We need a bench water bath for teaching and routine labs, with four places, so that four people can each warm a vessel at up to 100 °C. They use round flasks from 100 ml to 1 L (64 to 131 mm across), held over the hot water, and 250 ml and 1 L beakers (70 and 105 mm across) standing in it. It must hold four full 1 L flasks at once, 5.3 kg in all. Alternatively, 5 kg of beakers should stand in the water with no more than 2 mm of sag. With 10 L in, I want to get from 20 to 60 °C within 40 minutes and then stay within 1 °C, with actual and set temperature both on view.

People will forget it. If it boils dry it has to shut off even when the controller has failed, and stay off until somebody resets it by hand. Supply is 220 V, 50 Hz, through the usual loose cord with an IEC C13 connector. All fixed metal is bonded to earth, under 0.1 ohm. It should empty in 10 minutes into the labs' 8 mm bore hose, started from the front, without tipping. Whatever the water touches gets wiped with detergent or 70% ethanol, so loose parts must lift out without tools.

Bench space is tight: at most 420 wide, 370 deep and 260 mm high, without cord and hose. Empty, it should weigh no more than 6.5 kg, so that one person can put it away. We expect to sell 3,000 a year, and parts plus labour should come to about €120. How it is made and who makes it is up to you.

# The design

## What the water, the flasks and the cord demand

- **Heat.** 10 kg × 4186 J/kgK × 40 K = 1.67 MJ. At 1000 W that takes 28 minutes before losses. At 750 W it takes 37, which leaves hardly anything for losses. So 1000 W, or 4.5 A at 220 V, well inside a 10 A C14 inlet.
- **Weight on the feet.** Bath 6.0 kg, water 10, beakers 5, flasks 5.3: 26.3 kg, or 6.6 kg on each of four feet rated at 9 kg.
- **Room for four flasks.** Flasks of 131 mm need a pitch above 131. I use 155 x 140, which leaves 9 mm between neighbours the short way.

## Stacking the bath inside 260 mm

From the bench up: feet 10, bottom panel 1.2, a bay of 58, tank floor 0.8, tank depth 150. The rim is at 220 mm and the knobs reach 229. The bay holds the drain valve, cut-out, power board and heater terminals. The control board stands behind the front panel and reaches up past the tank's floor.

| Choice | Taken | Alternative | Why the alternative loses |
|---|---|---|---|
| Place of the electrics | under the tank | bay beside it | the valve must lie below the floor to empty the tank, so a bay under it is needed anyway; a second one could add only 420 − 370 = 50 mm |
| Tank | drawn in one piece | folded and welded | four corner seams, 0.6 m in each tank, to grind and leak-test, and tight corners to clean |
| Heater | tube in the water | pad under the floor | 1000 W would face the boards, and a cut-out would feel the floor, not the element |
| Vessel sizes | nested rings | a cover for each size | three covers to make and store |
| Case | painted aluminium | painted mild steel | 1.9 kg more, which takes the bath past 6.5 kg |
| Drain | solenoid valve, front switch | hand tap | the outlet is at the side, not the front |

## A tank that stands on its own legs

The tank is 326 x 296 mm at the mouth and holds about 13.4 L to the rim. Corners of R50, a floor radius of 20 and walls leaning 3° suit a draw 150 mm deep.

Four Z-shaped stays of 1.5 mm stainless carry it from the floor straight to the feet, so the case carries no water. The foot screws hold the stays, and the tank lifts out once the bottom is off and its connections and cable ties are undone. Foam strips, 4 mm thick and squeezed to 2.7, lie between rim and case. They take up scatter in height and keep the rim's heat off the paint. The rim's skirt laps 2.5 mm over the case and sheds drips.

The case's top flange stops 32 mm short of the joint in each half. The level electrode reaches about 170 mm from the centre and the flange's edge is at 168, so without that gap the tank could not be lowered straight in.

## Four places that change size

The cover has four 110 mm openings. A large ring reduces each to 80, a small ring to 50, and a cap closes it. Every piece laps 5 mm over the bore below it and lies in a ledge 0.8 mm deep, its own thickness, so the deck stays flush. The 110 passes a 105 beaker and cradles the 131 flask; the 80 passes the 70 beaker; the 50 cradles the 64 flask.

The deck hangs 10 mm below the rim on four lips. It has no gasket, so no pressure can build.

Beakers stand on a perforated tray 38 mm above the floor. Noses on its legs reach into the tank's corners and keep it centred lengthwise within about 3 mm, clear of the electrode.

## Boiling dry with a dead controller

There are two lines of defence.

1. A level electrode 61 mm above the floor tells the controller to stop heating while about 32 mm of water still covers the element.
2. A separate capillary cut-out, 120 °C with hand reset, sits in the heater's supply. Its bulb is tied on top of the element, which is the first part to fall dry, with about 2 L left. Its button is outside the case.

A thermistor probe under the tray feeds a controller that varies the heater's on-time. Two displays show actual and set temperature.

## Emptying through a 7 mm valve

The valve's seat is 6.4 mm across. With 88,500 mm² of water falling from 146 to 32 mm above the outlet, and a flow coefficient taken as 0.5, emptying takes about 8.4 minutes. A 5 mm seat would take 13.8.

## Dies only where the form needs them

At 3,000 a year and €120, I pay for press tools where sheet must be drawn or pressed to shape, or where one bath uses four of a piece. The large flat pieces run on general machines.

| Pieces | Material | Process | What it asks of the shape |
|---|---|---|---|
| Tank | 304, 0.8 | two draws with an anneal, trim, pierce | large radii, taper, holes made last |
| Cover | 304, 1.2 | laser blank, press, pierce | sloped steps, separate lips |
| Rings, caps | 304, 0.8 | blank, press, pierce | shallow steps |
| Stays | 304, 1.5 | progressive die | laps wide enough for spot welds |
| Tray | 304, 1.5 | turret punch | one repeated hole |
| Tray legs | 304, 1.0 | laser, two bends, spot weld | a plain channel |
| Case halves, seam strips, drip shield | aluminium 5754, 1.2 | laser, brake, spot weld, powder | open U shapes, corner reliefs |
| Bottom | aluminium 5754, 1.2 | turret punch, powder | repeated slots |
| Knob | bakelite | compression mould on a brass insert | draft, parting at the brim |
| Drain tube | 304 | one bend, TIG weld | radius 15 on a 10 mm tube |
| Drain hose | silicone | extruded, cut | one section |
| Seals | silicone | steel-rule die | flat rings |
| Electrode bush, collar | PTFE | turned | plain steps |
| Heat shield | glass-fibre felt | steel-rule die | flat |
| Rim strips | silicone foam | profile cut to length | one section |
| Overlay | PET, 0.3 | thermoform, rout | sloped key domes |
| Window, rating plate | PET, 0.5 and 0.3 | steel-rule die | flat |
| Boards | FR4 | placed and soldered | screws below the tank |

The case can't be thinner than 1.0 mm, because the press-in nuts have shanks of 0.9. In aluminium it's 1.2 mm, about as stiff as 0.8 mm of steel. It needs a spot welder strong enough for aluminium, weld studs of the same alloy and tinned lugs on the earth studs.

**Bought:** heater, probe, cut-out, capillary gland, valve and nozzle, fused inlet, two rocker switches, displays, keys, feet, O-rings and fasteners.

## Order of assembly

1. Weld stays, drain tube and earth stud to the tank and pickle it. Fit heater, probe, capillary gland and electrode, then the heat shield and foam.
2. Weld studs and board bosses to the rear half first, then the drip shield, which would block the stud gun. Join the halves and powder-coat them.
3. Fit boards, window with overlay, switches and inlet.
4. Lower the tank in. From below, fit valve, hose and cut-out, and wire up.
5. Screw on bottom and feet. Add the tray with its legs spot-welded on, then cover, rings and caps.

## Check against the brief

- **Size:** met, 370 x 329 x 229 mm over nozzle, switches and knobs. The nominal 220 mm is the height to the rim.
- **Mass, 6.5 kg:** met by calculation, about 6.0 kg, to be confirmed on the scales: tank with stays 1.9, case 1.0, bottom 0.3, cover set 1.0, tray 1.0, the rest 0.8. This is why case and bottom are aluminium. In 1.0 mm steel they would weigh 3.3 kg, 1.9 more, and bring the bath to 7.9. In 0.8 mm steel it would still come to 7.2, and the sheet would be too thin for the nuts.
- **Vessel sizes, four 1 L flasks at once:** met. A 1 L beaker centred under its opening reaches 70 + 52.5 = 122.5 mm from the middle, and the tray's edge is at 123. The legs are spot-welded to the tray, which leaves its top flat. Rivet heads, 1.5 mm high, would stand under that beaker's edge, and it might rock. The tray can shift about 4 mm crosswise; the beaker then overhangs by some 3 mm, with its middle still 49 mm inside the edge.
- **Four 1 L beakers in the water:** met with a lower fill, about 8 L. Up to the rim they displace 3.9 L, which leaves room for 13.4 − 3.9 = 9.5 L, so 10 L would overflow. The brief asks for 10 L only for the heating time.
- **5.3 kg on the cover:** to be tested, 13 N at each opening.
- **5 kg on the tray, 2 mm of sag:** met by calculation. A solid 1 mm sheet over 244 mm would already sag 2.0 mm under an even 50 N, and with the holes I estimate 2.7. A 1.2 mm sheet would give about 1.6 mm, but 2.5 with the whole load across the middle. The tray is 1.5 mm thick, which holds even then: 2.7 / 1.5³ × 8/5 = 1.3 mm. It stays over 6 mm clear of the bulb. The thickness adds 0.25 kg, which the light case makes room for.
- **20 to 60 °C in 40 minutes:** to be tested; 28 before losses.
- **Up to 100 °C, within 1 °C:** to be tested.
- **Actual and set temperature on view:** met, one display each.
- **Dry shut-off with hand reset:** provided independently of the controller; the trip is to be tested.
- **220 V, 50 Hz, C13 cord:** met; the C14 inlet is rated 10 A for the 4.5 A drawn, and heater and valve are made for 220 V.
- **Earth bond under 0.1 ohm:** to be tested. Case, tank, heater and bottom have their own connections; only the level electrode has to stay insulated, or it could not sense the water.
- **Emptying in 10 minutes, started from the front, 8 mm hose:** switch and hose tail are provided, and the outlet lies 32 mm below the tank's floor, so nobody has to tip the bath; the time, about 8.4 minutes, is to be tested. The labs' hose isn't in that sum: its length and fall have to be added.
- **Wiping, loose parts out without tools:** met; cover, rings, caps and tray simply lift out. What stays to be wiped in the tank is stainless steel, silicone, PTFE and EPDM, which withstand detergent and 70% ethanol.
- **€120:** not costed; parts and labour have to be priced at 3,000 a year before release. The general sheet machines and the bought switches and valve serve it. The case's aluminium is dearer than steel, both to buy and to weld.

One more trade-off: with 10 L in, the water stands about 26 mm below the deck. A 1 L flask dips in by only about 5 mm, and several smaller ones hang in the vapour. Vessels that need to stand deeper go on the tray, in about 76 mm of water.

design.py (build123d, millimetres) builds the pieces and their assembly, and ends with product, the parts list, where each made piece names the folder of its shop programs. Its other words: bodies: what moves as one, the first standing still; joins: how the copies of a body hold; joints: a tree, each at 0 in the pose drawn; after: joints that move first; holds_by: the pair that keeps a setting, or hand, or load; loose: taken away before the rest moves; flexible: thin and springy; stops: copies that meet at the end of a range; followers: pushed along until they touch; springs: their two ends; order: each copy with the way it comes from, and how far; show: about six seconds of the product at work; in_place: wound, tied or threaded where it sits; carries: the load of its use; yearly: how many are made in a year; spec: the ratings, loads, sizes and flows of such a product; harnesses: wires and cables with their ends, holds and runs, cut to length; fills: oil, gas, sand, potting or vacuum in a vessel, not drawn. Part 1 of 2:

FILE: design.py
"""Four-place laboratory water bath, 220 V, 1000 W. The mains inlet faces -y, the controls face +y."""
import math

from build123d import *


VOLTS, WATTS, LITRES = 220, 1000, 10
SHEAR_MODULUS = 81500  # spring wire EN 10270-1

# Case
T, S = 1.2, 0.8  # painted aluminium and stainless sheet
BEND = 2 * T  # outer radius of a flange
CASE_W, CASE_D, CASE_R = 350, 318, 6
TOP = 220
FOOT_H, FOOT_Y = 10, 100
BASE = FOOT_H + T
FOAM_W, FOAM_H, RIM_GAP, FOAM_LONG, FOAM_SHORT = 5, 4, 2.7, 320, 110  # strips under the rim, squeezed by a third, keep its heat off the case
CASE_H = TOP - S - RIM_GAP - BASE
SEAM, MITRE = 0.4, 1.5
TOP_FLANGE, LOW_FLANGE, PASSAGE = 7, 20, 32  # the top flange leaves a passage for the tank's fittings and for warm air
STRIP_W, STRIP_H = 24, 190
BOTTOM_INSET, SCREW_INSET = 3, 11
CASE_NUTS = [(s * x, y) for s in (-1, 1) for x, y in ((110, CASE_D / 2 - SCREW_INSET), (CASE_W / 2 - SCREW_INSET, FOOT_Y))]  # beside the feet
BOTTOM_SCREWS = [(x, s * y) for s in (-1, 1) for x, y in CASE_NUTS]
VENT_L, VENT_W, VENT_PITCH, VENTS, VENT_Y = 30, 4, 12, 13, 112
CLINCH_HOLE, STANDOFF_HOLE, M3_HOLE, M4_HOLE = 5.4, 4.2, 3.4, 4.5
BOTTOM_HOLE, COAT = 5.5, 0.2  # play for the welded case and stays, room for powder in cut-outs

# Tank
TANK_W, TANK_D, TANK_H, TANK_R = 326, 296, 150, 50
TAPER, MOUTH_R = 3, 4
FLOOR_R = 20
RIM_W, RIM_D, RIM_R, RIM_EDGE, SKIRT_H, SKIRT_FLARE = 352, 320, 7, 2.4, 6, 20
FLOOR = TOP - TANK_H
UNDER = FLOOR - S
STAY_T, STAY_W, STAY_TOP, STAY_FOOT, STAY_X, FOOT_OUT = 1.5, 30, 18, 24, 128, 13  # the stays carry the full tank
STAY_H = UNDER - BASE
TIE_LOW, TIE_HIGH, TIE_SLOT = 12, 38, (6, 3)  # two bars for cable ties in each stay
TIE_SLOTS = [(0, bar + s * 4) for bar in (TIE_LOW, TIE_HIGH) for s in (-1, 1)]
FEET = [(i * (STAY_X + FOOT_OUT), j * FOOT_Y) for i in (-1, 1) for j in (-1, 1)]
SHIELD_SIZE, SHIELD_R, SHIELD_T, SHIELD_Z = (140, 50), 3, 3, 91  # hangs between the tank and the control board, past the tank's floor

# Cover
DECK = 210
COVER_T = 1.2  # carries four full 1 L flasks
DECK_GAP, LIP_W, LIP_LEAN, LIP_X, LIP_Y = 4, 10, 0.6, 214, 188
PLACES = [(x, y) for y in (-70, 70) for x in (-77.5, 77.5)]
BORES, LAP = (110, 80, 50), 5  # each ring or cap laps so far over the bore that it closes
CAP_RISE, CAP_RIM, CAP_FLAT = 2, 2.5, 14
KNOB_D, KNOB_H, KNOB_FOOT, KNOB_NECK, KNOB_BRIM = 22, 17, 11.5, 12.5, 13.5
INSERT_D, INSERT_L = 5, 6

# Tray
TRAY_W, TRAY_D, TRAY_R = 280, 246, 40
TRAY_HOLE, TRAY_PITCH, TRAY_GRIDS = 10, (30, 50), ((7, 5), (8, 4))  # two grids, one inside the other
TRAY_H, LEG_L, LEG_FLANGE = 38, 194, 14
TRAY_T, LEG_T = 1.5, 1  # the tray carries 5 kg of beakers; its legs are spot-welded, which leaves its top flat
GUIDE_X, GUIDE_LEAD, GUIDE_ROOT, GUIDE_TIP = 145, 10, (6, 33), (19, 24)  # the legs' webs reach into the tank's corners and keep the tray off the electrode

# Fittings of the tank
SEAL_T, SEALED, HEATER_SEAL_D, PORT_SEAL_D = 2, 1.6, 20, 14  # silicone washers, free and squeezed
SEAL_ROOM, FLANGE_LAND, FLANGE_H = 1.25, 1.5, 3  # each lies in a recess of its flange, whose land seats on the tank
HEATER_X, HEATER_SPAN, HEATER_L, HEATER_RISE, HEATER_TUBE = 105, 80, 210, 20, 8.5
GLAND, GLAND_L, GLAND_NUT_H, HEATER_TAB, TAG_L = 14, 20, 7, 36, 23
CERAMIC_D, CERAMIC_L = 7.5, 7  # the heater's terminal beads
PORT, PORT_L = 8, 8  # holes and threads of probe, electrode and capillary gland
PORT_WASHER_D, PORT_WASHER_T = 24, 2  # ISO 7093, backs the tank's wall behind the flange's land
ELECTRODE_AT = (0, 131)  # y, z in the end wall
PROBE_AT = (20, 97)  # under the tray
BUSH_D, BUSH_H, BUSH_EDGE, ELECTRODE_HEAD = 15, 7, 1, 10
BUSH_BORE, SPIGOT_L = 4.1, SEALED + S  # the spigot seats on the collar when the seal is squeezed
GROOVE_D, GROOVE_H = 6.5, 0.75  # for an O-ring 4 x 1 under the electrode's head
COLLAR_BORE, COLLAR_D, COLLAR_T = 4.3, 16, 2
SPRING_T = 0.9  # a spring washer follows the PTFE as it swells and settles
CUTOUT_AT, CUTOUT_SIZE, CUTOUT_TABS = (54, 38), (36, 32, 28), {"a": (10, -6), "b": (10, 6)}  # y, z in the drain's side of the case
CUTOUT_BUSH, CUTOUT_BUSH_L, RESET_D, RESET_L, RESET_TRAVEL = 10, 8, 5, 11, 2
RESET_COLLAR_D, RESET_COLLAR_T = 7, 1  # stops the button at both ends of its travel
RESET_SPRING = dict(wire=0.6, outer=4.6, coils=6, free=10, fitted=9)
BULB_D, BULB_L, BULB_X, BULB_TIES = 4, 70, -40, (15, 55)  # on top of a leg of the heater, which falls dry first
CAPILLARY_D, CAPILLARY_R, CAPILLARY_AT = 1, 8, (-82, 64)
DRAIN_AT, DRAIN_Z, DRAIN_D, DRAIN_WALL, DRAIN_R, DRAIN_L = (-45, -62), 38, 10, 1, 15, 35
HOSE_BORE, HOSE_D, HOSE_L, HOSE_LAP = 9.4, 14, 75, 15
VALVE_L, VALVE_STEP, VALVE_LIFT, VALVE_BORE, VALVE_COIL, VALVE_BARB = 32, 11, 3, 7, 52, 17
VALVE_SCREWS, VALVE_FLANGE_T, VALVE_BOSS_D, VALVE_BOSS_L = 36, 8, 20, 1.5  # the boss brings the nozzle's joint outside the case
NOZZLE_THREAD, NOZZLE_L = 13.16, 8  # G1/4
NOZZLE_GROOVE_D, NOZZLE_GROOVE_H = 17, 1.15  # for an O-ring 13 x 1.5

# Front panel: u to the right as seen from the front, v above the bench
FILM = 0.3
WINDOW_T = 0.5  # clear film under the whole overlay, which closes its display and lamp openings
FACIA_T = WINDOW_T + FILM
OVERLAY_W, OVERLAY_H, OVERLAY_R, OVERLAY_V = 202, 94, 5, 62
PV_AT, PV_WINDOW, PV_SIZE = (0, 82), (81, 30), (72, 26, 8.4)
SV_AT, SV_WINDOW, SV_SIZE = (15, 55), (43, 13), (40, 16, 7)
DISPLAYS = (PV_AT, PV_WINDOW), (SV_AT, SV_WINDOW)
LAMPS, LAMP_D = [(12.5 * k, 39.5) for k in range(-2, 3)], 3
KEYS, KEY_D, KEY_RIM, KEY_RISE = [(20 * k - 30, 26) for k in range(4)], 14, 0.3, 0.8
KEY_H, KEY_TRAVEL = 11, 0.25  # the stem ends 0.3 under its dome
DISPLAY_MARGIN, LAMP_HOLE = 1, 4  # the case's openings behind the overlay's
MAINS_AT, MAINS_ROCKER = (-73, 48), dict(rim=(31, 25, 2.2), cut=(28.5, 22), depth=17, tilt=8, tab=(6.3, 9), tabs=[(0, -5.5), (0, 5.5), (10, -5.5), (10, 5.5)],
                                         spring=dict(wire=0.35, outer=2.8, coils=8, free=7.5, fitted=6))  # one over each plunger
OUTLET_AT, OUTLET_ROCKER = (70, 48), dict(rim=(21, 15, 2), cut=(19.2, 13), depth=12.5, tilt=10, tab=(4.8, 7.5), tabs=[(0, 0), (7, 0)],
                                          spring=dict(wire=0.35, outer=2.8, coils=8, free=8, fitted=6))  # over its plunger
ROCKERS = (MAINS_AT, MAINS_ROCKER), (OUTLET_AT, OUTLET_ROCKER)
PLUNGER_D, PLUNGER_L, PLUNGER_OUT, PLUNGER_LIFT, STEM_W, SWITCH_FLOOR = 3, 5, 2, 1, 5, 1.5  # a rocker's stem holds a sprung plunger for each pole
BLADE_L, BLADE_W, BLADE_T, RIDGE_L, RIDGE_SLOPE = 7, 4, 0.5, 5, 25  # the plunger snaps over the ridge of its contact blade
RIDGE_H = RIDGE_L / 2 * math.tan(math.radians(RIDGE_SLOPE))
PCB, STANDOFF_L, BOSS_L = 1.6, 10, 8
CONTROL_HOLE, POWER_HOLE = 3.2, 3.7  # welded bosses stray more than pressed standoffs
CONTROL_V, CONTROL_SIZE = 57, (104, 82)
CONTROL_POSTS = [(u, v) for u in (-47, 47) for v in (21, 58)]  # all below the tank, where a driver reaches

# Rear: x, z
INLET_AT, INLET_CUT, INLET_SCREWS, INLET_T, INLET_TABS = (110.5, 46.5), (27.5, 31), 36, 3, 32  # IEC 60320 C14
INLET_PINS, EARTH_LEAD = {"L": (-7, 2.5), "N": (7, 2.5), "PE": (0, 6.5)}, 3  # seen from outside; the earth pin makes first
PLATE_AT, PLATE_SIZE, PLATE_R = (-123, 45.5), (80, 60), 1.5
POWER_AT, POWER_SIZE = (-22, 41), (120, 50)
POWER_POSTS = [(x, y) for x in (-55, 55) for y in (-20, 20)]
DRIP_AT, DRIP_L, DRIP_W, DRIP_LAP, DRIP_FALL = (16, 72.4), 216, 41, 14, 8  # a roof over the power board and the inlet's tabs
EARTH_CASE, EARTH_BOND, EARTH_TANK, EARTH_BOTTOM, LUG_T = (70, 48), (50, 48), (55, -85), (20, -75), 0.8  # the supply's earth has a stud to itself

UP, DOWN = (Align.CENTER, Align.CENTER, Align.MIN), (Align.CENTER, Align.CENTER, Align.MAX)
SLOPE = math.tan(math.radians(TAPER))
FRONT = Plane((0, CASE_D / 2, 0), x_dir=(-1, 0, 0), z_dir=(0, 1, 0))
REAR = Plane((0, -CASE_D / 2, 0), x_dir=(1, 0, 0), z_dir=(0, -1, 0))
OUTLET = Plane((-CASE_W / 2 + T, DRAIN_AT[1] - VALVE_STEP, DRAIN_Z), x_dir=(1, 0, 0), z_dir=(0, 0, 1))
SIDE = Plane((-CASE_W / 2 + T, 0, 0), x_dir=(0, -1, 0), z_dir=(-1, 0, 0))  # inner face of the drain's side
VALVE_HOLES = [(OUTLET.origin.Y, DRAIN_Z, VALVE_BOSS_D + 0.5), *[(OUTLET.origin.Y, DRAIN_Z + s * VALVE_SCREWS / 2, M4_HOLE) for s in (-1, 1)]]
RESET_HOLE = (*CUTOUT_AT, CUTOUT_BUSH + 0.5)


def end_wall(y, z):
    """A place on the wet face of the tank's end wall, with z pointing into the water."""
    return Plane((TANK_W / 2 - (TOP - z) * SLOPE, y, z), x_dir=(0, 1, 0), z_dir=(-1, 0, SLOPE)).location


def side_wall(y, z):
    """A place on the inner face of the drain's side of the case, with z pointing out."""
    return SIDE.location * Pos(-y, z)


def bent(points, t):
    """Section of a sheet along its middle line, bent at an inner radius of one thickness."""
    with BuildSketch() as section:
        with BuildLine():
            FilletPolyline(*points, radius=1.5 * t)
        trace(line_width=t)
    return section.sketch


def ring(bore, d, h, z=0):
    with BuildPart() as piece:
        with BuildSketch(Plane.XY.offset(z)):
            Circle(d / 2)
            Circle(bore / 2, mode=Mode.SUBTRACT)
        extrude(amount=h)
    return piece.part


def pad(size, r, t):
    with BuildPart() as piece:
        with BuildSketch():
            RectangleRounded(*size, r)
        extrude(amount=t)
    return piece.part


# ---- Case

def case_half():
    """A U that opens toward -y, with flanges turned in at both edges."""
    x, y = CASE_W / 2, CASE_D / 2
    with BuildPart() as half:
        with BuildSketch(Plane.XY.offset(BEND)):
            RectangleRounded(CASE_W, CASE_D, CASE_R)
            RectangleRounded(CASE_W - 2 * T, CASE_D - 2 * T, CASE_R - T, mode=Mode.SUBTRACT)
        extrude(amount=CASE_H - 2 * BEND)
        split(bisect_by=Plane.XZ.offset(-SEAM / 2), keep=Keep.BOTTOM)
        for z, rise, width, start in ((T / 2, BEND, LOW_FLANGE, SEAM / 2), (CASE_H - T / 2, -BEND, TOP_FLANGE, PASSAGE)):
            with BuildSketch(Plane.YZ):
                add(bent([(y - T / 2, z + rise), (y - T / 2, z), (y - width, z)], T))
            extrude(amount=x - CASE_R, both=True)
            with BuildSketch(Plane.XZ.offset(-start)):
                for s in (-1, 1):
                    add(bent([(s * (x - T / 2), z + rise), (s * (x - T / 2), z), (s * (x - width), z)], T))
            extrude(amount=-(y - CASE_R - start))
        with Locations(*[Location((s * (x - LOW_FLANGE / 2 - 4), y - LOW_FLANGE / 2 - 4, CASE_H / 2), s * 45) for s in (-1, 1)]):
            Box(LOW_FLANGE * math.sqrt(2), MITRE, CASE_H, mode=Mode.SUBTRACT)
        with Locations(*CASE_NUTS):
            Cylinder(CLINCH_HOLE / 2, T, align=UP, mode=Mode.SUBTRACT)
    return half.part


def front_cutouts():
    with BuildSketch() as cuts:
        for at, size in ROCKERS:
            with Locations(at):
                Rectangle(*[side + COAT for side in size["cut"][::-1]])
        for at, size in DISPLAYS:
            with Locations(at):
                RectangleRounded(*[side + 2 * DISPLAY_MARGIN for side in size], 2)
        with Locations(*KEYS):
            Circle(KEY_D / 2)
        with Locations(*LAMPS):
            Circle(LAMP_HOLE / 2)
        with Locations(*CONTROL_POSTS):
            Circle(STANDOFF_HOLE / 2)
    return cuts.sketch


def rear_cutouts():
    with BuildSketch() as cuts:
        with Locations(INLET_AT):
            RectangleRounded(*[side + COAT for side in INLET_CUT], 2)
            with GridLocations(INLET_SCREWS, 0, 2, 1):
                Circle(M3_HOLE / 2)
    return cuts.sketch


def side_hole(y, z, d):
    return Pos(0, 0, -BASE) * side_wall(y, z) * Cylinder(d / 2, T, align=UP, mode=Mode.PRIVATE)


def make_case_front():
    with BuildPart() as front:
        add(case_half())
        with BuildSketch(Pos(0, 0, -BASE) * FRONT.location):
            add(front_cutouts())
        extrude(amount=-T, mode=Mode.SUBTRACT)
        add(side_hole(*RESET_HOLE), mode=Mode.SUBTRACT)
    return front.part


def make_case_rear():
    with BuildPart() as rear:
        add(case_half(), rotation=(0, 0, 180))
        with BuildSketch(Pos(0, 0, -BASE) * REAR.location):
            add(rear_cutouts())
        extrude(amount=-T, mode=Mode.SUBTRACT)
        add([side_hole(*hole) for hole in VALVE_HOLES], mode=Mode.SUBTRACT)
    return rear.part


def make_seam_strip():
    return pad((STRIP_W, STRIP_H), 2, T)


def make_drip_shield():
    with BuildPart() as shield:
        with BuildSketch(Plane.YZ):
            add(bent([(T / 2, DRIP_LAP), (T / 2, 0), (T / 2 + DRIP_W * math.cos(math.radians(DRIP_FALL)), -DRIP_W * math.sin(math.radians(DRIP_FALL)))], T))
        extrude(amount=DRIP_L / 2, both=True)
    return shield.part


def foam_strip(length):
    with BuildPart() as strip:
        Box(length, FOAM_W, FOAM_H)
    return strip.part


def make_long_rim_strip():
    return foam_strip(FOAM_LONG)


def make_short_rim_strip():
    return foam_strip(FOAM_SHORT)


def make_bottom():
    with BuildPart() as bottom:
        with BuildSketch():
            RectangleRounded(CASE_W - 2 * BOTTOM_INSET, CASE_D - 2 * BOTTOM_INSET, CASE_R)
            with Locations(*BOTTOM_SCREWS, *FEET):
                Circle(BOTTOM_HOLE / 2, mode=Mode.SUBTRACT)
            with GridLocations(VENT_PITCH, 2 * VENT_Y, VENTS, 2):
                SlotOverall(VENT_L, VENT_W, rotation=90, mode=Mode.SUBTRACT)
        extrude(amount=T)
    return bottom.part


ROCKER_CUTS = [(at, [side + 0.6 for side in size["cut"][::-1]]) for at, size in ROCKERS]
OVERLAY_CUTS = [*DISPLAYS, *ROCKER_CUTS]


def key_domes(z):
    """Pillows: a low rim and a shallow crown, which gives without stretching the film."""
    with BuildPart() as dome:
        with BuildSketch(Plane.XZ):
            with BuildLine():
                rim = Polyline((0, KEY_RISE), (0, 0), (KEY_D / 2, 0), (KEY_D / 2 - 1.5 * KEY_RIM, KEY_RIM))
                TangentArc(rim @ 0, rim @ 1, tangent=(1, 0))
            make_face()
        revolve()
    return [Pos(u, v, z) * dome.part for u, v in KEYS]


def film(t, cuts, holes, d):
    with BuildPart() as layer:
        with BuildSketch():
            with Locations((0, OVERLAY_V)):
                RectangleRounded(OVERLAY_W, OVERLAY_H, OVERLAY_R)
            for at, size in cuts:
                with Locations(at):
                    RectangleRounded(*size, 1, mode=Mode.SUBTRACT)
            with Locations(*holes):
                Circle(d / 2, mode=Mode.SUBTRACT)
        extrude(amount=t)
    return layer.part


def make_overlay():
    with BuildPart() as overlay:
        add(film(FILM, OVERLAY_CUTS, LAMPS, LAMP_D))
        add(key_domes(FILM))
        add(key_domes(0), mode=Mode.SUBTRACT)
    return overlay.part


def make_window():
    return film(WINDOW_T, ROCKER_CUTS, KEYS, KEY_D)


def make_rating_plate():
    return pad(PLATE_SIZE, PLATE_R, FILM)


def board(size, holes, d):
    with BuildPart() as bare:
        add(pad(size, 2, PCB))
        with Locations(*holes):
            Hole(d / 2)
    return bare.part


def make_control_board():
    return board(CONTROL_SIZE, [(u, v - CONTROL_V) for u, v in CONTROL_POSTS], CONTROL_HOLE)


def make_power_board():
    return board(POWER_SIZE, POWER_POSTS, POWER_HOLE)


# ---- Tank

def frustum(w, d, r, z, h, flare, edge):
    """A rounded block that hangs h below z and widens downward by flare; edge rounds its narrow end."""
    with BuildPart() as block:
        with BuildSketch(Plane.XY.offset(z)):
            RectangleRounded(w, d, r)
        extrude(amount=-h, taper=-flare)
        fillet(block.edges().group_by(Axis.Z)[-1 if flare > 0 else 0], edge)
    return block.part


def tank_shell(skirt=SKIRT_H):
    """The drawn pan before it is pierced; z = 0 is the top of its rim."""
    wall = S * math.tan(math.radians(45 - TAPER / 2))
    lip = S * math.tan(math.radians(45 - SKIRT_FLARE / 2))
    with BuildPart() as shell:
        add(frustum(RIM_W, RIM_D, RIM_R, 0, skirt, SKIRT_FLARE, RIM_EDGE))
        add(frustum(RIM_W - 2 * lip, RIM_D - 2 * lip, RIM_R - lip, -S, skirt, SKIRT_FLARE, RIM_EDGE - S), mode=Mode.SUBTRACT)
        add(frustum(TANK_W + 2 * wall, TANK_D + 2 * wall, TANK_R + wall, -S, TANK_H, -TAPER, FLOOR_R + S))
        fillet(shell.faces().filter_by(Plane.XY).filter_by_position(Axis.Z, -S - 0.1, -S + 0.1)[0].inner_wires()[0].edges(), MOUTH_R - S)
        add(frustum(TANK_W, TANK_D, TANK_R, 0, TANK_H, -TAPER, FLOOR_R), mode=Mode.SUBTRACT)
        fillet(shell.faces().filter_by(Plane.XY).sort_by(Axis.Z)[-1].inner_wires()[0].edges(), MOUTH_R)
    return shell.part


GLANDS = [Pos(HEATER_X, s * HEATER_SPAN / 2, FLOOR) for s in (-1, 1)]
PORTS = PROBE, ELECTRODE, CAPILLARY = end_wall(*PROBE_AT), end_wall(*ELECTRODE_AT), Pos(*CAPILLARY_AT, FLOOR)
TANK_HOLES = [*[(g, GLAND + 0.5) for g in GLANDS], (Pos(*DRAIN_AT, FLOOR), DRAIN_D + 0.1), *[(port, PORT + 0.3) for port in PORTS]]


def make_tank():
    with BuildPart() as tank:
        add(tank_shell())
        for place, d in TANK_HOLES:
            with Locations(Pos(0, 0, -TOP) * place):
                Cylinder(d / 2, 4 * S, mode=Mode.SUBTRACT)
    return tank.part


def make_stay():
    with BuildPart() as stay:
        with BuildSketch(Plane.XZ):
            add(bent([(-STAY_TOP, STAY_H - STAY_T / 2), (0, STAY_H - STAY_T / 2), (0, STAY_T / 2), (STAY_FOOT, STAY_T / 2)], STAY_T))
        extrude(amount=STAY_W / 2, both=True)
        with Locations((FOOT_OUT, 0)):
            Hole(CLINCH_HOLE / 2)
        with BuildSketch(Plane.YZ):
            with Locations(*TIE_SLOTS):
                Rectangle(*TIE_SLOT)
        extrude(amount=STAY_T, both=True, mode=Mode.SUBTRACT)
    return stay.part


def make_drain_tube():
    drop = FLOOR - DRAIN_Z
    with BuildPart() as tube:
        with BuildLine(Plane.XZ):
            FilletPolyline((0, 0), (0, -drop), (-DRAIN_L, -drop), radius=DRAIN_R)
        with BuildSketch():
            Circle(DRAIN_D / 2)
            Circle(DRAIN_D / 2 - DRAIN_WALL, mode=Mode.SUBTRACT)
        sweep()
    return tube.part


def make_drain_hose():
    return ring(HOSE_BORE, HOSE_D, HOSE_L)


def make_heater_seal():
    return ring(GLAND, HEATER_SEAL_D, SEAL_T)


def make_port_seal():
    return ring(PORT, PORT_SEAL_D, SEAL_T)


def make_electrode_bush():
    with BuildPart() as bush:
        Cylinder(BUSH_D / 2, BUSH_H, align=UP)
        chamfer(bush.edges().sort_by(Axis.Z)[-1], BUSH_EDGE)
        Cylinder(PORT / 2, SPIGOT_L, align=DOWN)
        with Locations((0, 0, BUSH_H)):
            CounterBoreHole(BUSH_BORE / 2, GROOVE_D / 2, GROOVE_H)
    return bush.part


def make_electrode_collar():
    return ring(COLLAR_BORE, COLLAR_D, COLLAR_T)


def make_heat_shield():
    return pad(SHIELD_SIZE, SHIELD_R, SHIELD_T)


# ---- Cover, rings and tray

def ledge(bore, d, t=S):
    """An annulus with its top at z = 0, sunk round its bore by the thickness of the next ring."""
    step = bore / 2 + LAP + S
    with BuildPart() as piece:
        with BuildSketch(Plane.XZ):
            add(bent([(bore / 2, -S - t / 2), (step, -S - t / 2), (step + 2 * t - S, -t / 2), (d / 2, -t / 2)], t))
        revolve()
    return piece.part


def lip_section(wall):
    """Middle line of a lip that climbs the tank's wall at this distance from the centre."""
    low, high, near = -COVER_T / 2, TOP - DECK + COVER_T / 2, wall - COVER_T / 2
    return [(wall - DECK_GAP, low), (near - 2 * LIP_LEAN, low), (near - LIP_LEAN, high), (wall + LIP_W, high)]


def make_cover():
    seat = BORES[0] + 4 * LAP
    with BuildPart() as cover:
        with BuildSketch():
            RectangleRounded(TANK_W - 2 * DECK_GAP, TANK_D - 2 * DECK_GAP, TANK_R - DECK_GAP)
            with Locations(*PLACES):
                Circle(seat / 2, mode=Mode.SUBTRACT)
        extrude(amount=-COVER_T)
        with Locations(*PLACES):
            add(ledge(BORES[0], seat, COVER_T))
        for plane, wall, length in ((Plane.XZ, TANK_W / 2, LIP_Y), (Plane.YZ, TANK_D / 2, LIP_X)):
            with BuildSketch(plane):
                add(bent(lip_section(wall), COVER_T))
                mirror(about=Plane.YZ)
            extrude(amount=length / 2, both=True)
    return cover.part


def make_large_ring():
    return ledge(BORES[1], BORES[0] + 2 * LAP)


def make_small_ring():
    return ledge(BORES[2], BORES[1] + 2 * LAP)


def cap_dome(r):
    """A low dome with a flat top and a flat rim out to r, whose top is z = 0."""
    foot = BORES[2] / 2 + LAP - CAP_RIM
    with BuildPart() as dome:
        with BuildSketch(Plane.XZ):
            with BuildLine():
                for z in (0, -S):
                    flat = Line((0, CAP_RISE + z), (CAP_FLAT / 2, CAP_RISE + z))
                    TangentArc(flat @ 1, (foot, z), tangent=(1, 0))
                    Line((foot, z), (r, z))
                Line((r, 0), (r, -S))
                Line((0, CAP_RISE), (0, CAP_RISE - S))
            make_face()
        revolve()
    return dome.part


def make_cap():
    with BuildPart() as cap:
        add(cap_dome(BORES[2] / 2 + LAP))
        Hole(M4_HOLE / 2)
    return cap.part


def make_knob():
    with BuildPart() as knob:
        with BuildSketch(Plane.XZ):
            with BuildLine():
                Polyline((0, KNOB_H), (0, INSERT_L), (INSERT_D / 2, INSERT_L), (INSERT_D / 2, 0), (KNOB_FOOT / 2, 0), (KNOB_NECK / 2, KNOB_BRIM - 2.5),
                         (KNOB_D / 2 - 0.1, KNOB_BRIM - 1), (KNOB_D / 2, KNOB_BRIM), (KNOB_D / 2 - 1.5, KNOB_BRIM + 0.5))
                TangentArc((0, KNOB_H), (KNOB_D / 2 - 1.5, KNOB_BRIM + 0.5), tangent=(1, 0))
            make_face()
        revolve()
        fillet([e for e in knob.edges().filter_by(GeomType.CIRCLE) if abs(e.radius - KNOB_NECK / 2) < 0.01], 1.5)
    return knob.part


def make_tray():
    with BuildPart() as tray:
        with BuildSketch():
            RectangleRounded(TRAY_W, TRAY_D, TRAY_R)
            for count in TRAY_GRIDS:
                with GridLocations(*TRAY_PITCH, *count):
                    Circle(TRAY_HOLE / 2, mode=Mode.SUBTRACT)
        extrude(amount=TRAY_T)
    return tray.part


def leg_guides():
    """The two noses of a leg's web, with their lead-in below."""
    with BuildSketch() as guides:
        Polygon((LEG_L / 2, GUIDE_ROOT[0]), (GUIDE_X - GUIDE_LEAD, GUIDE_ROOT[0]), *[(GUIDE_X, z) for z in GUIDE_TIP], (LEG_L / 2, GUIDE_ROOT[1]), align=None)
        fillet(guides.vertices().filter_by_position(Axis.X, GUIDE_X - GUIDE_LEAD, GUIDE_X), 4)
        mirror(about=Plane.YZ)
    return guides.sketch


def make_tray_leg():
    high, t = TRAY_H - TRAY_T, LEG_T
    with BuildPart() as leg:
        with BuildSketch(Plane.YZ):
            add(bent([(-LEG_FLANGE, high - t / 2), (-t / 2, high - t / 2), (-t / 2, t / 2), (-LEG_FLANGE, t / 2)], t))
        extrude(amount=LEG_L / 2, both=True)
        with BuildSketch(Plane.XZ):
            add(leg_guides())
        extrude(amount=t)
    return leg.part


# ---- Bought parts

def cross_recess(d, z):
    with BuildPart() as cross:
        with Locations((0, 0, z)):
            Box(d, d / 5, d * 0.7)
            Box(d / 5, d, d * 0.7)
    return cross.part


def make_screw(d, length):
    head, high = {3: (5.6, 2.4), 4: (8, 3.1)}[d]
    with BuildPart() as screw:
        Cylinder(head / 2, high, align=UP)
        fillet(screw.edges().sort_by(Axis.Z)[-1], high / 2)
        Cylinder(d / 2, length, align=DOWN)
        add(cross_recess(d, high), mode=Mode.SUBTRACT)
    return screw.part


def make_electrode():
    with BuildPart() as electrode:
        add([make_screw(4, 20), ring(4, ELECTRODE_HEAD, 1)])
    return electrode.part


def make_inlet_screw():
    with BuildPart() as screw:
        Cone(1.5, 2.75, 1.25, align=DOWN)
        Cylinder(1.5, 10, align=DOWN)
        add(cross_recess(3, 0), mode=Mode.SUBTRACT)
    return screw.part


def make_nut(d, flats, h):
    with BuildPart() as nut:
        with BuildSketch():
            RegularPolygon(flats / 2, 6, major_radius=False)
            Circle(d / 2, mode=Mode.SUBTRACT)
        extrude(amount=h)
    return nut.part


def make_lock_nut(d, flats, h, high):
    with BuildPart() as nut:
        add([make_nut(d, flats, h), ring(d, 0.9 * flats, high)])
    return nut.part


def make_clinch_nut():
    with BuildPart() as nut:
        add([ring(4, 7.9, 2), ring(4, CLINCH_HOLE, -0.9)])
    return nut.part


def make_stud(d, length):
    with BuildPart() as stud:
        Cylinder(d / 2 + 0.75, 1, align=UP)
        Cylinder(d / 2, length, align=UP)
    return stud.part


def make_boss():
    with BuildPart() as boss:
        add(make_stud(5, BOSS_L))
        with Locations((0, 0, BOSS_L)):
            Hole(1.5, depth=6)
    return boss.part


def make_foot():
    with BuildPart() as foot:
        Cone(8.5, 10, FOOT_H, align=DOWN)
        fillet(foot.edges().sort_by(Axis.Z)[0], 1)
        with Locations(Location((0, 0, -FOOT_H), (180, 0, 0))):
            CounterBoreHole(2.15, 4.5, FOOT_H - 2.8)
        add(make_foot_washer(), mode=Mode.SUBTRACT)
    return foot.part


def make_foot_washer():
    return ring(4.3, 10.6, 1, -2.8)


def fitting(d, length, seal_d, flats):
    """A threaded stub under a flange that seats on z = 0 and holds a seal in its recess, and a hexagon above."""
    recess = seal_d / 2 + SEAL_ROOM
    with BuildPart() as body:
        Cylinder(recess + FLANGE_LAND, FLANGE_H, align=UP)
        with BuildSketch():
            RegularPolygon(flats / 2, 6, major_radius=False)
        extrude(amount=2 * FLANGE_H)
        add(ring(d, 2 * recess, SEALED), mode=Mode.SUBTRACT)
        Cylinder(d / 2, length, align=DOWN)
    return body.part


def make_heater():
    """A U that lies level above its two glands and a foot, which all stand on z = 0."""
    y, knee, root = HEATER_SPAN / 2, 13, 2 * FLANGE_H
    with BuildPart() as heater:
        with BuildLine():
            legs = [FilletPolyline((0, s * y, root), (0, s * y, HEATER_RISE), (y - HEATER_L, s * y, HEATER_RISE), radius=knee) for s in (-1, 1)]
            ThreePointArc(legs[0] @ 1, (-HEATER_L, 0, HEATER_RISE), legs[1] @ 1)
        with BuildSketch(Plane((0, -y, root))):
            Circle(HEATER_TUBE / 2)
        sweep()
        with Locations((0, -y), (0, y)):
            add(fitting(GLAND, GLAND_L, HEATER_SEAL_D, 19))
        with Locations((-HEATER_L, 0)):
            Cylinder(2.5, HEATER_RISE, align=UP)
    return heater.part


def make_heater_terminals():
    with BuildPart() as terminals:
        with Locations(*[(0, s * HEATER_SPAN / 2, -GLAND_L) for s in (-1, 1)]):
            Cylinder(CERAMIC_D / 2, CERAMIC_L, align=DOWN)
            Box(6.3, 0.8, HEATER_TAB - GLAND_L, align=DOWN)
    return terminals.part


def make_boot():
    """Grips a terminal's bead and hangs over its receptacle like a bell."""
    neck, bell, length = CERAMIC_D / 2 - 0.15, 6, 21
    with BuildPart() as boot:
        with BuildSketch(Plane.XZ):
            Polygon((neck, 0), (neck, -5), (bell, -7), (bell, -length), (bell + 1, -length), (bell + 1, -6.5), (neck + 1, -4.5), (neck + 1, 0), align=None)
        revolve()
    return boot.part


def make_earth_tag():
    with BuildPart() as tag:
        with BuildSketch():
            Circle(10.5)
            Rectangle(6.3, TAG_L, align=(Align.CENTER, Align.MIN))
            Circle(GLAND / 2 + 0.2, mode=Mode.SUBTRACT)
        extrude(amount=LUG_T)
    return tag.part


def make_probe():
    with BuildPart() as probe:
        with Locations((0, 0, FLANGE_H)):
            Cylinder(2, 33, align=UP)
        fillet(probe.edges().sort_by(Axis.Z)[-1], 1.5)
        add(fitting(PORT, PORT_L, PORT_SEAL_D, 14))
    return probe.part


def make_capillary_gland():
    with BuildPart() as gland:
        add(fitting(PORT, PORT_L, PORT_SEAL_D, 14))
        with Locations((0, 0, 2 * FLANGE_H)):
            add(make_nut(CAPILLARY_D, 10, 5))  # packing screw
        Hole(CAPILLARY_D / 2)
    return gland.part


def make_spring(wire, outer, fitted, **_):
    return ring(outer - 2 * wire, outer, fitted)


def make_cutout():
    """Lies behind the panel at z = 0; its reset button comes out through the threaded bush."""
    depth = CUTOUT_SIZE[2]
    with BuildPart() as cutout:
        add(pad(CUTOUT_SIZE[:2], 3, -depth))
        Cylinder(CUTOUT_BUSH / 2, CUTOUT_BUSH_L, align=UP)
        with Locations((0, 0, CUTOUT_BUSH_L)):
            Hole(RESET_D / 2 + 0.1, depth=CUTOUT_BUSH_L + RESET_COLLAR_T + RESET_SPRING["fitted"])
        Cylinder(RESET_COLLAR_D / 2 + 0.2, RESET_COLLAR_T + RESET_TRAVEL, align=DOWN, mode=Mode.SUBTRACT)
        with Locations(*[(*at, -depth) for at in CUTOUT_TABS.values()]):
            Box(6.3, 0.8, 8, align=DOWN)
    return cutout.part


def make_reset_button():
    with BuildPart() as button:
        Cylinder(RESET_D / 2, RESET_L, align=UP)
        fillet(button.edges().sort_by(Axis.Z)[-1], 0.5)
        Cylinder(RESET_COLLAR_D / 2, RESET_COLLAR_T, align=DOWN)
    return button.part


def make_bulb():
    """The cut-out's capillary and bulb, bent as they lie; the origin is the gland's seat."""
    start, low = SIDE.origin.X + CUTOUT_SIZE[2] - CAPILLARY_AT[0], CUTOUT_AT[1] - FLOOR
    x, y, z = BULB_X - CAPILLARY_AT[0], HEATER_SPAN / 2 - CAPILLARY_AT[1], HEATER_RISE + (HEATER_TUBE + BULB_D) / 2
    with BuildPart() as bulb:
        with BuildLine():
            FilletPolyline((start, 0, low), (0, 0, low), (0, 0, z), (-y, y, z), (x, y, z), radius=CAPILLARY_R)
        with BuildSketch(Plane((start, 0, low), z_dir=(1, 0, 0))):
            Circle(CAPILLARY_D / 2)
        sweep()
        with Locations(Location((x, y, z), (0, 90, 0))):
            Cylinder(BULB_D / 2, BULB_L, align=UP)
    return bulb.part


def make_bulb_tie():
    """A band round the heater's tube, whose axis is x, and the bulb above it."""
    rise, band = (HEATER_TUBE + BULB_D) / 2, 0.3
    lean = math.degrees(math.asin((HEATER_TUBE - BULB_D) / 2 / rise))
    with BuildPart() as tie:
        with BuildSketch(Plane.YZ):
            with BuildLine():
                low = CenterArc((0, 0), HEATER_TUBE / 2 + band, 180 - lean, 180 + 2 * lean)
                high = CenterArc((0, rise), BULB_D / 2 + band, lean, 180 - 2 * lean)
                Line(low @ 1, high @ 0)
                Line(high @ 1, low @ 0)
            make_face()
            offset(amount=-band, mode=Mode.SUBTRACT)
        extrude(amount=2.3, both=True)
    return tie.part


def make_valve():
    """Poppet valve: its flange lies on the case at x = 0, the inlet lies a step toward the coil."""
    x = VALVE_L / 2
    with BuildPart() as valve:
        with Locations((x, 3.5, 0)):
            Box(VALVE_L, 29, 24)
        with Locations(Location((x, 18, 0), (-90, 0, 0))):
            Cylinder(13, VALVE_COIL - 28, align=UP)
        with Locations((x - 6, VALVE_COIL - 5, 0), (x + 6, VALVE_COIL - 5, 0)):
            Box(0.8, 10, 6.3)
        with BuildSketch(Plane.YZ):
            SlotOverall(VALVE_SCREWS + 12, 14, rotation=90)
            with GridLocations(0, VALVE_SCREWS, 1, 2):
                Circle(2, mode=Mode.SUBTRACT)
        extrude(amount=VALVE_FLANGE_T)
        with Locations(Location((-VALVE_BOSS_L, 0, 0), (0, 90, 0))):
            Cylinder(VALVE_BOSS_D / 2, VALVE_BOSS_L, align=UP)
            Cylinder(NOZZLE_GROOVE_D / 2, NOZZLE_GROOVE_H, align=UP, mode=Mode.SUBTRACT)
            Cylinder(NOZZLE_THREAD / 2, NOZZLE_L + 1, align=UP, mode=Mode.SUBTRACT)
            Cylinder(VALVE_BORE / 2, VALVE_BOSS_L + x + 5, align=UP, mode=Mode.SUBTRACT)
        with Locations(Location((VALVE_L, VALVE_STEP, 0), (0, 90, 0))):
            Cylinder(DRAIN_D / 2, VALVE_BARB, align=UP)
            Cylinder(VALVE_BORE / 2, VALVE_BARB, align=UP, mode=Mode.SUBTRACT)
            Cylinder(VALVE_BORE / 2, x, align=DOWN, mode=Mode.SUBTRACT)
        with Locations(Location((x, 6, 0), (-90, 0, 0))):
            Cylinder(3.2, 6, align=DOWN, mode=Mode.SUBTRACT)  # seat
            Cylinder(8, 10, align=UP, mode=Mode.SUBTRACT)
            Cylinder(5.1, 26 + VALVE_LIFT, align=UP, mode=Mode.SUBTRACT)
    return valve.part


def make_valve_plunger():
    with BuildPart() as plunger:
        with Locations(Location((VALVE_L / 2, 6, 0), (-90, 0, 0))):
            Cylinder(5, 26, align=UP)
    return plunger.part


def make_nozzle():
    with BuildPart() as nozzle:
        add(make_nut(VALVE_BORE, 19, 4))
        Cylinder(NOZZLE_THREAD / 2, NOZZLE_L, align=DOWN)
        with Locations(*[(0, 0, z) for z in (4, 8, 12)]):
            Cone(4.9, 4.2, 4, align=UP)
        Hole(VALVE_BORE / 2)
    return nozzle.part


def make_inlet():
    with BuildPart() as inlet:
        with BuildSketch():
            Polygon((-24, 0), (-14.5, -17), (14.5, -17), (24, 0), (14.5, 17), (-14.5, 17), align=None)
            fillet(vertices(), 4)
        extrude(amount=INLET_T)
        add(pad((29, 31), 2, INLET_T + 1.5))
        add(pad([side - 0.4 for side in INLET_CUT], 2.3, 8 - INLET_TABS))
        with BuildSketch(Plane.XY.offset(INLET_T + 1.5)):
            Polygon((-12.3, -3.8), (12.3, -3.8), (12.3, 7.8), (7.3, 12.8), (-7.3, 12.8), (-12.3, 7.8), align=None)
        extrude(amount=-16.5, mode=Mode.SUBTRACT)
        with BuildSketch(Plane.XY.offset(INLET_T + 1.5)):  # fuse drawer and its notch
            with Locations((0, -10)):
                Rectangle(25, 9)
                Rectangle(24, 8, mode=Mode.SUBTRACT)
            with Locations((0, -6.5)):
                Rectangle(7, 2)
        extrude(amount=-1.5, mode=Mode.SUBTRACT)
        with Locations(*INLET_PINS.values()):
            Box(2, 4, 13, align=DOWN)
            Box(0.8, 4.8, INLET_TABS, align=DOWN)
        with Locations(INLET_PINS["PE"]):
            Box(2, 4, EARTH_LEAD, align=UP)
        with Locations(*[(s * INLET_SCREWS / 2, 0, INLET_T) for s in (-1, 1)]):
            CounterSinkHole(M3_HOLE / 2, 2.75, counter_sink_angle=90)
    return inlet.part


def poles(tabs):
    """Each pole lies over a middle tab."""
    return [Pos(0, y) for x, y in tabs if x == 0]


def reach(rim, depth, tilt, **_):
    """From a rocker's pivot to the tip of its plunger, at rest on a flank of the ridge."""
    crest = rim[2] / 2 + depth - SWITCH_FLOOR - BLADE_T / 2 - RIDGE_H
    return (crest * math.cos(math.radians(RIDGE_SLOPE)) - (PLUNGER_D + BLADE_T) / 2) / math.cos(math.radians(RIDGE_SLOPE + tilt)) + PLUNGER_D / 2


def make_switch(rim, cut, depth, tilt, tab, tabs, **_):
    end = cut[0] / 2
    well = 2 * (reach(rim, depth, tilt) - PLUNGER_OUT) * math.sin(math.radians(tilt)) + STEM_W * math.cos(math.radians(tilt))
    with BuildPart() as housing:
        add(pad(rim[:2], 1, rim[2]))
        chamfer(housing.edges().group_by(Axis.Z)[-1], 0.5)
        Box(cut[0] - 0.3, cut[1] - 0.3, depth, align=DOWN)
        with BuildSketch(Plane.XZ):  # snap wedges
            Polygon((end - 0.2, -T - FACIA_T), (end + 0.1, -T - FACIA_T), (end + 0.6, -3.5), (end - 0.2, -0.65 * depth), align=None)
            mirror(about=Plane.YZ)
        extrude(amount=0.22 * cut[1], both=True)
        Box(cut[0] - 2.3, cut[1] - 1.7, 11, mode=Mode.SUBTRACT)
        Box(well, cut[1] - 1.7, depth - SWITCH_FLOOR, align=DOWN, mode=Mode.SUBTRACT)  # its walls stop the rocker's stem
        with Locations(Location((0, 0, rim[2] / 2), (90, 0, 0))):
            Cylinder(0.65, cut[1] - 0.8, mode=Mode.SUBTRACT)
        with Locations(*[(x, y, -depth) for x, y in tabs]):
            Box(0.8, *tab, align=DOWN)
    return housing.part


def make_rocker(rim, cut, depth, tilt, tabs, spring, **_):
    """Level, about its pivot."""
    r, dip = cut[0] / 2 - 1.3, rim[2] / 2 + 0.3
    tip = dip + r * math.tan(math.radians(tilt))
    nose = reach(rim, depth, tilt)
    with BuildPart() as rocker:
        with BuildSketch(Plane.XZ):
            Circle(r)
            Polygon((0, dip), (-r, tip), (-r, -2), (r, -2), (r, tip), align=None, mode=Mode.INTERSECT)
        extrude(amount=cut[1] / 2 - 1, both=True)
        Cylinder(0.6, cut[1] - 0.9, rotation=(90, 0, 0))
        Box(STEM_W, cut[1] - 4, nose - PLUNGER_OUT, align=DOWN)
        with Locations(*[p * Pos(0, 0, -nose) for p in poles(tabs)]):
            Cylinder(PLUNGER_D / 2 + 0.05, PLUNGER_L + spring["fitted"], align=UP, mode=Mode.SUBTRACT)
    return rocker.part


def make_rocker_plunger():
    """Hangs under its spring's seat at z = 0."""
    with BuildPart() as plunger:
        Cylinder(PLUNGER_D / 2, PLUNGER_L - PLUNGER_D / 2, align=DOWN)
        with Locations((0, 0, PLUNGER_D / 2 - PLUNGER_L)):
            Sphere(PLUNGER_D / 2)
    return plunger.part


def make_contact_blade():
    low = BLADE_T / 2
    with BuildPart() as blade:  # a see-saw, drawn still as the ridge of its two positions and without contacts
        with BuildSketch(Plane.XZ):
            add(bent([(-BLADE_L / 2, low), (-RIDGE_L / 2, low), (0, low + RIDGE_H), (RIDGE_L / 2, low), (BLADE_L / 2, low)], BLADE_T))
        extrude(amount=BLADE_W / 2, both=True)
    return blade.part


def digits(w, h, t):
    """Four slanted figures of seven bars and a point, 0.3 deep in a display's face."""
    a, b, bar, lean = 0.2 * h, 0.36 * h, 0.07 * h, 8
    skew = math.tan(math.radians(lean))
    with BuildPart() as bars:
        with BuildSketch(Plane.XY.offset(t)):
            with GridLocations(w / 4, 0, 4, 1):
                with Locations(*[(k * b * skew, k * b) for k in (-1, 0, 1)]):
                    Rectangle(2 * a - 1.4 * bar, bar)
                with Locations(*[(i * a + j * b * skew / 2, j * b / 2) for i in (-1, 1) for j in (-1, 1)]):
                    Rectangle(bar, b - bar, rotation=-lean)
                with Locations((a + 1.1 * bar, -b)):
                    Circle(bar / 2)
        extrude(amount=-0.3)
    return bars.part


def make_display(w, h, t):
    with BuildPart() as display:
        Box(w, h, t, align=UP)
        add(digits(w, h, t), mode=Mode.SUBTRACT)
    return display.part


def make_key_switch():
    with BuildPart() as body:
        Box(6, 6, 3.5, align=UP)
        with Locations((0, 0, 2.5 - KEY_TRAVEL)):
            Cylinder(1.8, 2, align=UP, mode=Mode.SUBTRACT)
    return body.part


def make_key_button():
    with BuildPart() as button:
        with Locations((0, 0, 2.5)):
            Cylinder(1.75, KEY_H - 2.5, align=UP)
    return button.part


# ---- Places

def pivot(place, size):
    """A rocker's place, switched off."""
    return place * Location((0, 0, size["rim"][2] / 2), (0, -size["tilt"], 0))


FLIP = Rot(180, 0, 0)
PANEL = FRONT.location
CONTROL = PANEL * Pos(0, 0, -STANDOFF_L)
POWER = REAR.location * Pos(*POWER_AT, -T) * Rot(0, 180, 0)
INLET = REAR.location * Pos(*INLET_AT)
MAINS_SWITCH, OUTLET_SWITCH = (PANEL * Location((*at, FACIA_T), 90) for at in (MAINS_AT, OUTLET_AT))
SWITCHES = ("mains", MAINS_SWITCH, MAINS_ROCKER), ("drain", OUTLET_SWITCH, OUTLET_ROCKER)
PLUNGERS = {name: [pivot(place, size) * p * Pos(0, 0, PLUNGER_L - reach(**size)) for p in poles(size["tabs"])] for name, place, size in SWITCHES}
BLADES = {name: [place * p * Pos(0, 0, SWITCH_FLOOR - size["depth"]) for p in poles(size["tabs"])] for name, place, size in SWITCHES}
HEATER = Pos(HEATER_X, 0, FLOOR)
HEATER_NUTS = [g * Pos(0, 0, -S - 2.5) * FLIP for g in GLANDS]
TAG = HEATER_NUTS[0] * Pos(0, 0, GLAND_NUT_H)
CUTOUT = side_wall(*CUTOUT_AT)

RESET_SEAT = CUTOUT * Pos(0, 0, -RESET_COLLAR_T - RESET_SPRING["fitted"])
NOZZLE = side_wall(*VALVE_HOLES[0][:2]) * Pos(0, 0, VALVE_BOSS_L)
ELECTRODE_LUG = ELECTRODE * Pos(0, 0, -S - COLLAR_T) * FLIP
EARTHS = [REAR.location * Pos(*EARTH_CASE, -T) * FLIP, Pos(*EARTH_TANK, UNDER) * FLIP, Pos(*EARTH_BOTTOM, BASE), REAR.location * Pos(*EARTH_BOND, -T) * FLIP]
FOAM_X, FOAM_Y = (side / 2 - TOP_FLANGE + FOAM_W / 2 for side in (CASE_W, CASE_D))
FOAM_Z = TOP - S - RIM_GAP / 2
HOSE = Location((DRAIN_AT[0] - DRAIN_L + HOSE_LAP, DRAIN_AT[1], DRAIN_Z), (0, -90, 0))
SHIELD = Plane((0, TANK_D / 2 - (TOP - SHIELD_Z) * SLOPE, SHIELD_Z), x_dir=(-1, 0, 0), z_dir=(0, 1, -SLOPE)).offset(S).location

if __name__ == "__main__":
    stay, clinch, leg, foot, foot_washer = make_stay(), make_clinch_nut(), make_tray_leg(), make_foot(), make_foot_washer()
    large, small, cap, knob = make_large_ring(), make_small_ring(), make_cap(), make_knob()
    m3_nut, m4_nut, m14_nut, m3x6, m4x6 = make_nut(3, 5.5, 2.4), make_nut(4, 7, 3.2), make_nut(GLAND, 21, GLAND_NUT_H), make_screw(3, 6), make_screw(4, 6)
    assembly = Compound(children=[
        Pos(0, 0, BASE) * make_case_front(),  # Case front-1
        Pos(0, 0, BASE) * make_case_rear(),  # Case rear-1
        *[Plane((s * (CASE_W / 2 - T), 0, BASE + CASE_H / 2), x_dir=(0, 1, 0), z_dir=(-s, 0, 0)).location * make_seam_strip() for s in (-1, 1)],  # Seam strip
        REAR.location * Pos(*DRIP_AT, -T) * Rot(-90, 0, 0) * make_drip_shield(),  # Drip shield-1
        *[Pos(x, y, BASE + T) * clinch for x, y in BOTTOM_SCREWS],  # Case nut
        Pos(0, 0, FOOT_H) * make_bottom(),  # Bottom-1
        *[Pos(x, y, FOOT_H) * FLIP * m4x6 for x, y in BOTTOM_SCREWS],  # Bottom screw
        *[Pos(x, y, FOOT_H) * foot for x, y in FEET],  # Foot
        *[Pos(x, y, FOOT_H) * foot_washer for x, y in FEET],  # Foot washer
        *[Pos(x, y, FOOT_H - 2.8) * FLIP * make_screw(4, 8) for x, y in FEET],  # Foot screw
        Pos(0, 0, TOP) * make_tank(),  # Tank-1
        *[Location((math.copysign(STAY_X, x), y, BASE), 0 if x > 0 else 180) * stay for x, y in FEET],  # Stay
        *[Pos(x, y, BASE + STAY_T) * clinch for x, y in FEET],  # Stay nut
        *[Pos(0, s * FOAM_Y, FOAM_Z) * make_long_rim_strip() for s in (-1, 1)],  # Long rim strip
        *[Location((i * FOAM_X, j * (PASSAGE + 2 + FOAM_SHORT / 2), FOAM_Z), 90) * make_short_rim_strip() for i in (-1, 1) for j in (-1, 1)],  # Short rim strip
        SHIELD * make_heat_shield(),  # Heat shield-1
        HEATER * make_heater(),  # Heater-1
        HEATER * make_heater_terminals(),  # Heater terminals-1
        *[g * Pos(0, 0, -GLAND_L) * make_boot() for g in GLANDS],  # Terminal boot
        *[g * make_heater_seal() for g in GLANDS],  # Heater seal
        *[g * Pos(0, 0, -S) * FLIP * ring(15, 28, 2.5) for g in GLANDS],  # Heater washer
        *[p * m14_nut for p in HEATER_NUTS],  # Heater nut
        TAG * make_earth_tag(),  # Heater earth tag-1
        *[p * Pos(0, 0, GLAND_NUT_H + lug_t) * m14_nut for p, lug_t in zip(HEATER_NUTS, (LUG_T, 0))],  # Heater lock nut
        *[p * make_port_seal() for p in PORTS],  # Port seal
        PROBE * make_probe(),  # Temperature probe-1
        CAPILLARY * make_capillary_gland(),  # Capillary gland-1
        *[p * Pos(0, 0, -S) * FLIP * ring(8.4, PORT_WASHER_D, PORT_WASHER_T) for p in (PROBE, CAPILLARY)],  # Port washer
        PROBE * Pos(0, 0, -S - PORT_WASHER_T) * FLIP * make_nut(PORT, 13, 4),  # Probe nut-1
        CAPILLARY * Pos(0, 0, -S - PORT_WASHER_T) * FLIP * make_nut(PORT, 13, 4),  # Gland nut-1
        ELECTRODE * Pos(0, 0, SEALED) * make_electrode_bush(),  # Electrode bush-1
        ELECTRODE * Pos(0, 0, SEALED + BUSH_H - GROOVE_H / 2) * Torus(2.5, 0.5),  # Electrode O-ring-1
        ELECTRODE * Pos(0, 0, SEALED + BUSH_H) * make_electrode(),  # Level electrode-1
        ELECTRODE * Pos(0, 0, -S) * FLIP * make_electrode_collar(),  # Electrode collar-1
        ELECTRODE_LUG * ring(4.3, 12, 1),  # Electrode washer-1
        ELECTRODE_LUG * ring(4.1, 7.6, SPRING_T, 1 + LUG_T),  # Electrode lock washer-1
        ELECTRODE_LUG * Pos(0, 0, 1 + LUG_T + SPRING_T) * make_lock_nut(4, 7, 3.2, 5),  # Electrode nut-1
        CUTOUT * make_cutout(),  # Thermal cut-out-1
        CUTOUT * make_reset_button(),  # Reset button-1
        RESET_SEAT * make_spring(**RESET_SPRING),  # Reset spring-1
        CUTOUT * Pos(0, 0, T) * make_nut(CUTOUT_BUSH, 16, 5),  # Cut-out nut-1
        CAPILLARY * make_bulb(),  # Cut-out capillary-1
        *[Pos(BULB_X + x, HEATER_SPAN / 2, FLOOR + HEATER_RISE) * make_bulb_tie() for x in BULB_TIES],  # Capillary tie
        Pos(*DRAIN_AT, FLOOR) * make_drain_tube(),  # Drain tube-1
        HOSE * make_drain_hose(),  # Drain hose-1
        *[HOSE * Pos(0, 0, z) * ring(HOSE_D - 0.4, HOSE_D + 1, 7) for z in (4, HOSE_L - 11)],  # Hose clip
        OUTLET.location * make_valve(),  # Drain valve-1
        OUTLET.location * make_valve_plunger(),  # Valve plunger-1
        *[side_wall(y, z) * Pos(0, 0, T) * make_screw(4, 8) for y, z, _ in VALVE_HOLES[1:]],  # Valve screw
        NOZZLE * Pos(0, 0, -NOZZLE_GROOVE_H / 2) * Torus(7.25, 0.75),  # Nozzle O-ring-1
        NOZZLE * make_nozzle(),  # Drain nozzle-1
        *[EARTHS[k] * make_stud(4, 8) for k in (0, 2, 3)],  # Earth stud
        EARTHS[1] * make_stud(4, 8),  # Tank earth stud-1
        *[p * Pos(0, 0, 1 + LUG_T) * ring(4.1, 8, 0.5) for p in EARTHS],  # Earth washer
        *[p * Pos(0, 0, 1.5 + LUG_T) * m4_nut for p in EARTHS],  # Earth nut
        INLET * make_inlet(),  # Mains inlet-1
        *[INLET * Pos(s * INLET_SCREWS / 2, 0, INLET_T) * make_inlet_screw() for s in (-1, 1)],  # Inlet screw
        *[INLET * Pos(s * INLET_SCREWS / 2, 0, -T) * FLIP * Rot(0, 0, 30) * make_lock_nut(3, 5.5, 2.4, 4) for s in (-1, 1)],  # Inlet nut
        REAR.location * Pos(*PLATE_AT) * make_rating_plate(),  # Rating plate-1
        *[POWER * Pos(*at) * make_boss() for at in POWER_POSTS],  # Board boss
        POWER * Pos(0, 0, BOSS_L) * make_power_board(),  # Power board-1
        *[POWER * Pos(*at, BOSS_L + PCB) * m3x6 for at in POWER_POSTS],  # Power board screw
        *[PANEL * Pos(*at) * FLIP * ring(3, STANDOFF_HOLE, STANDOFF_L) for at in CONTROL_POSTS],  # Standoff
        CONTROL * Pos(0, CONTROL_V, -PCB) * make_control_board(),  # Control board-1
        *[CONTROL * Pos(*at, -PCB) * FLIP * m3x6 for at in CONTROL_POSTS],  # Control board screw
        CONTROL * Pos(*PV_AT) * make_display(*PV_SIZE),  # Large display-1
        CONTROL * Pos(*PV_AT) * digits(*PV_SIZE),  # Large LED digits-1
        CONTROL * Pos(*SV_AT) * make_display(*SV_SIZE),  # Small display-1
        CONTROL * Pos(*SV_AT) * digits(*SV_SIZE),  # Small LED digits-1
        *[CONTROL * Pos(*at) * make_key_switch() for at in KEYS],  # Key switch
        *[CONTROL * Pos(*at) * make_key_button() for at in KEYS],  # Key button
        PANEL * make_window(),  # Window-1
        PANEL * Pos(0, 0, WINDOW_T) * make_overlay(),  # Overlay-1
        MAINS_SWITCH * make_switch(**MAINS_ROCKER),  # Mains switch-1
        pivot(MAINS_SWITCH, MAINS_ROCKER) * make_rocker(**MAINS_ROCKER),  # Mains rocker-1
        *[p * make_spring(**MAINS_ROCKER["spring"]) for p in PLUNGERS["mains"]],  # Mains spring
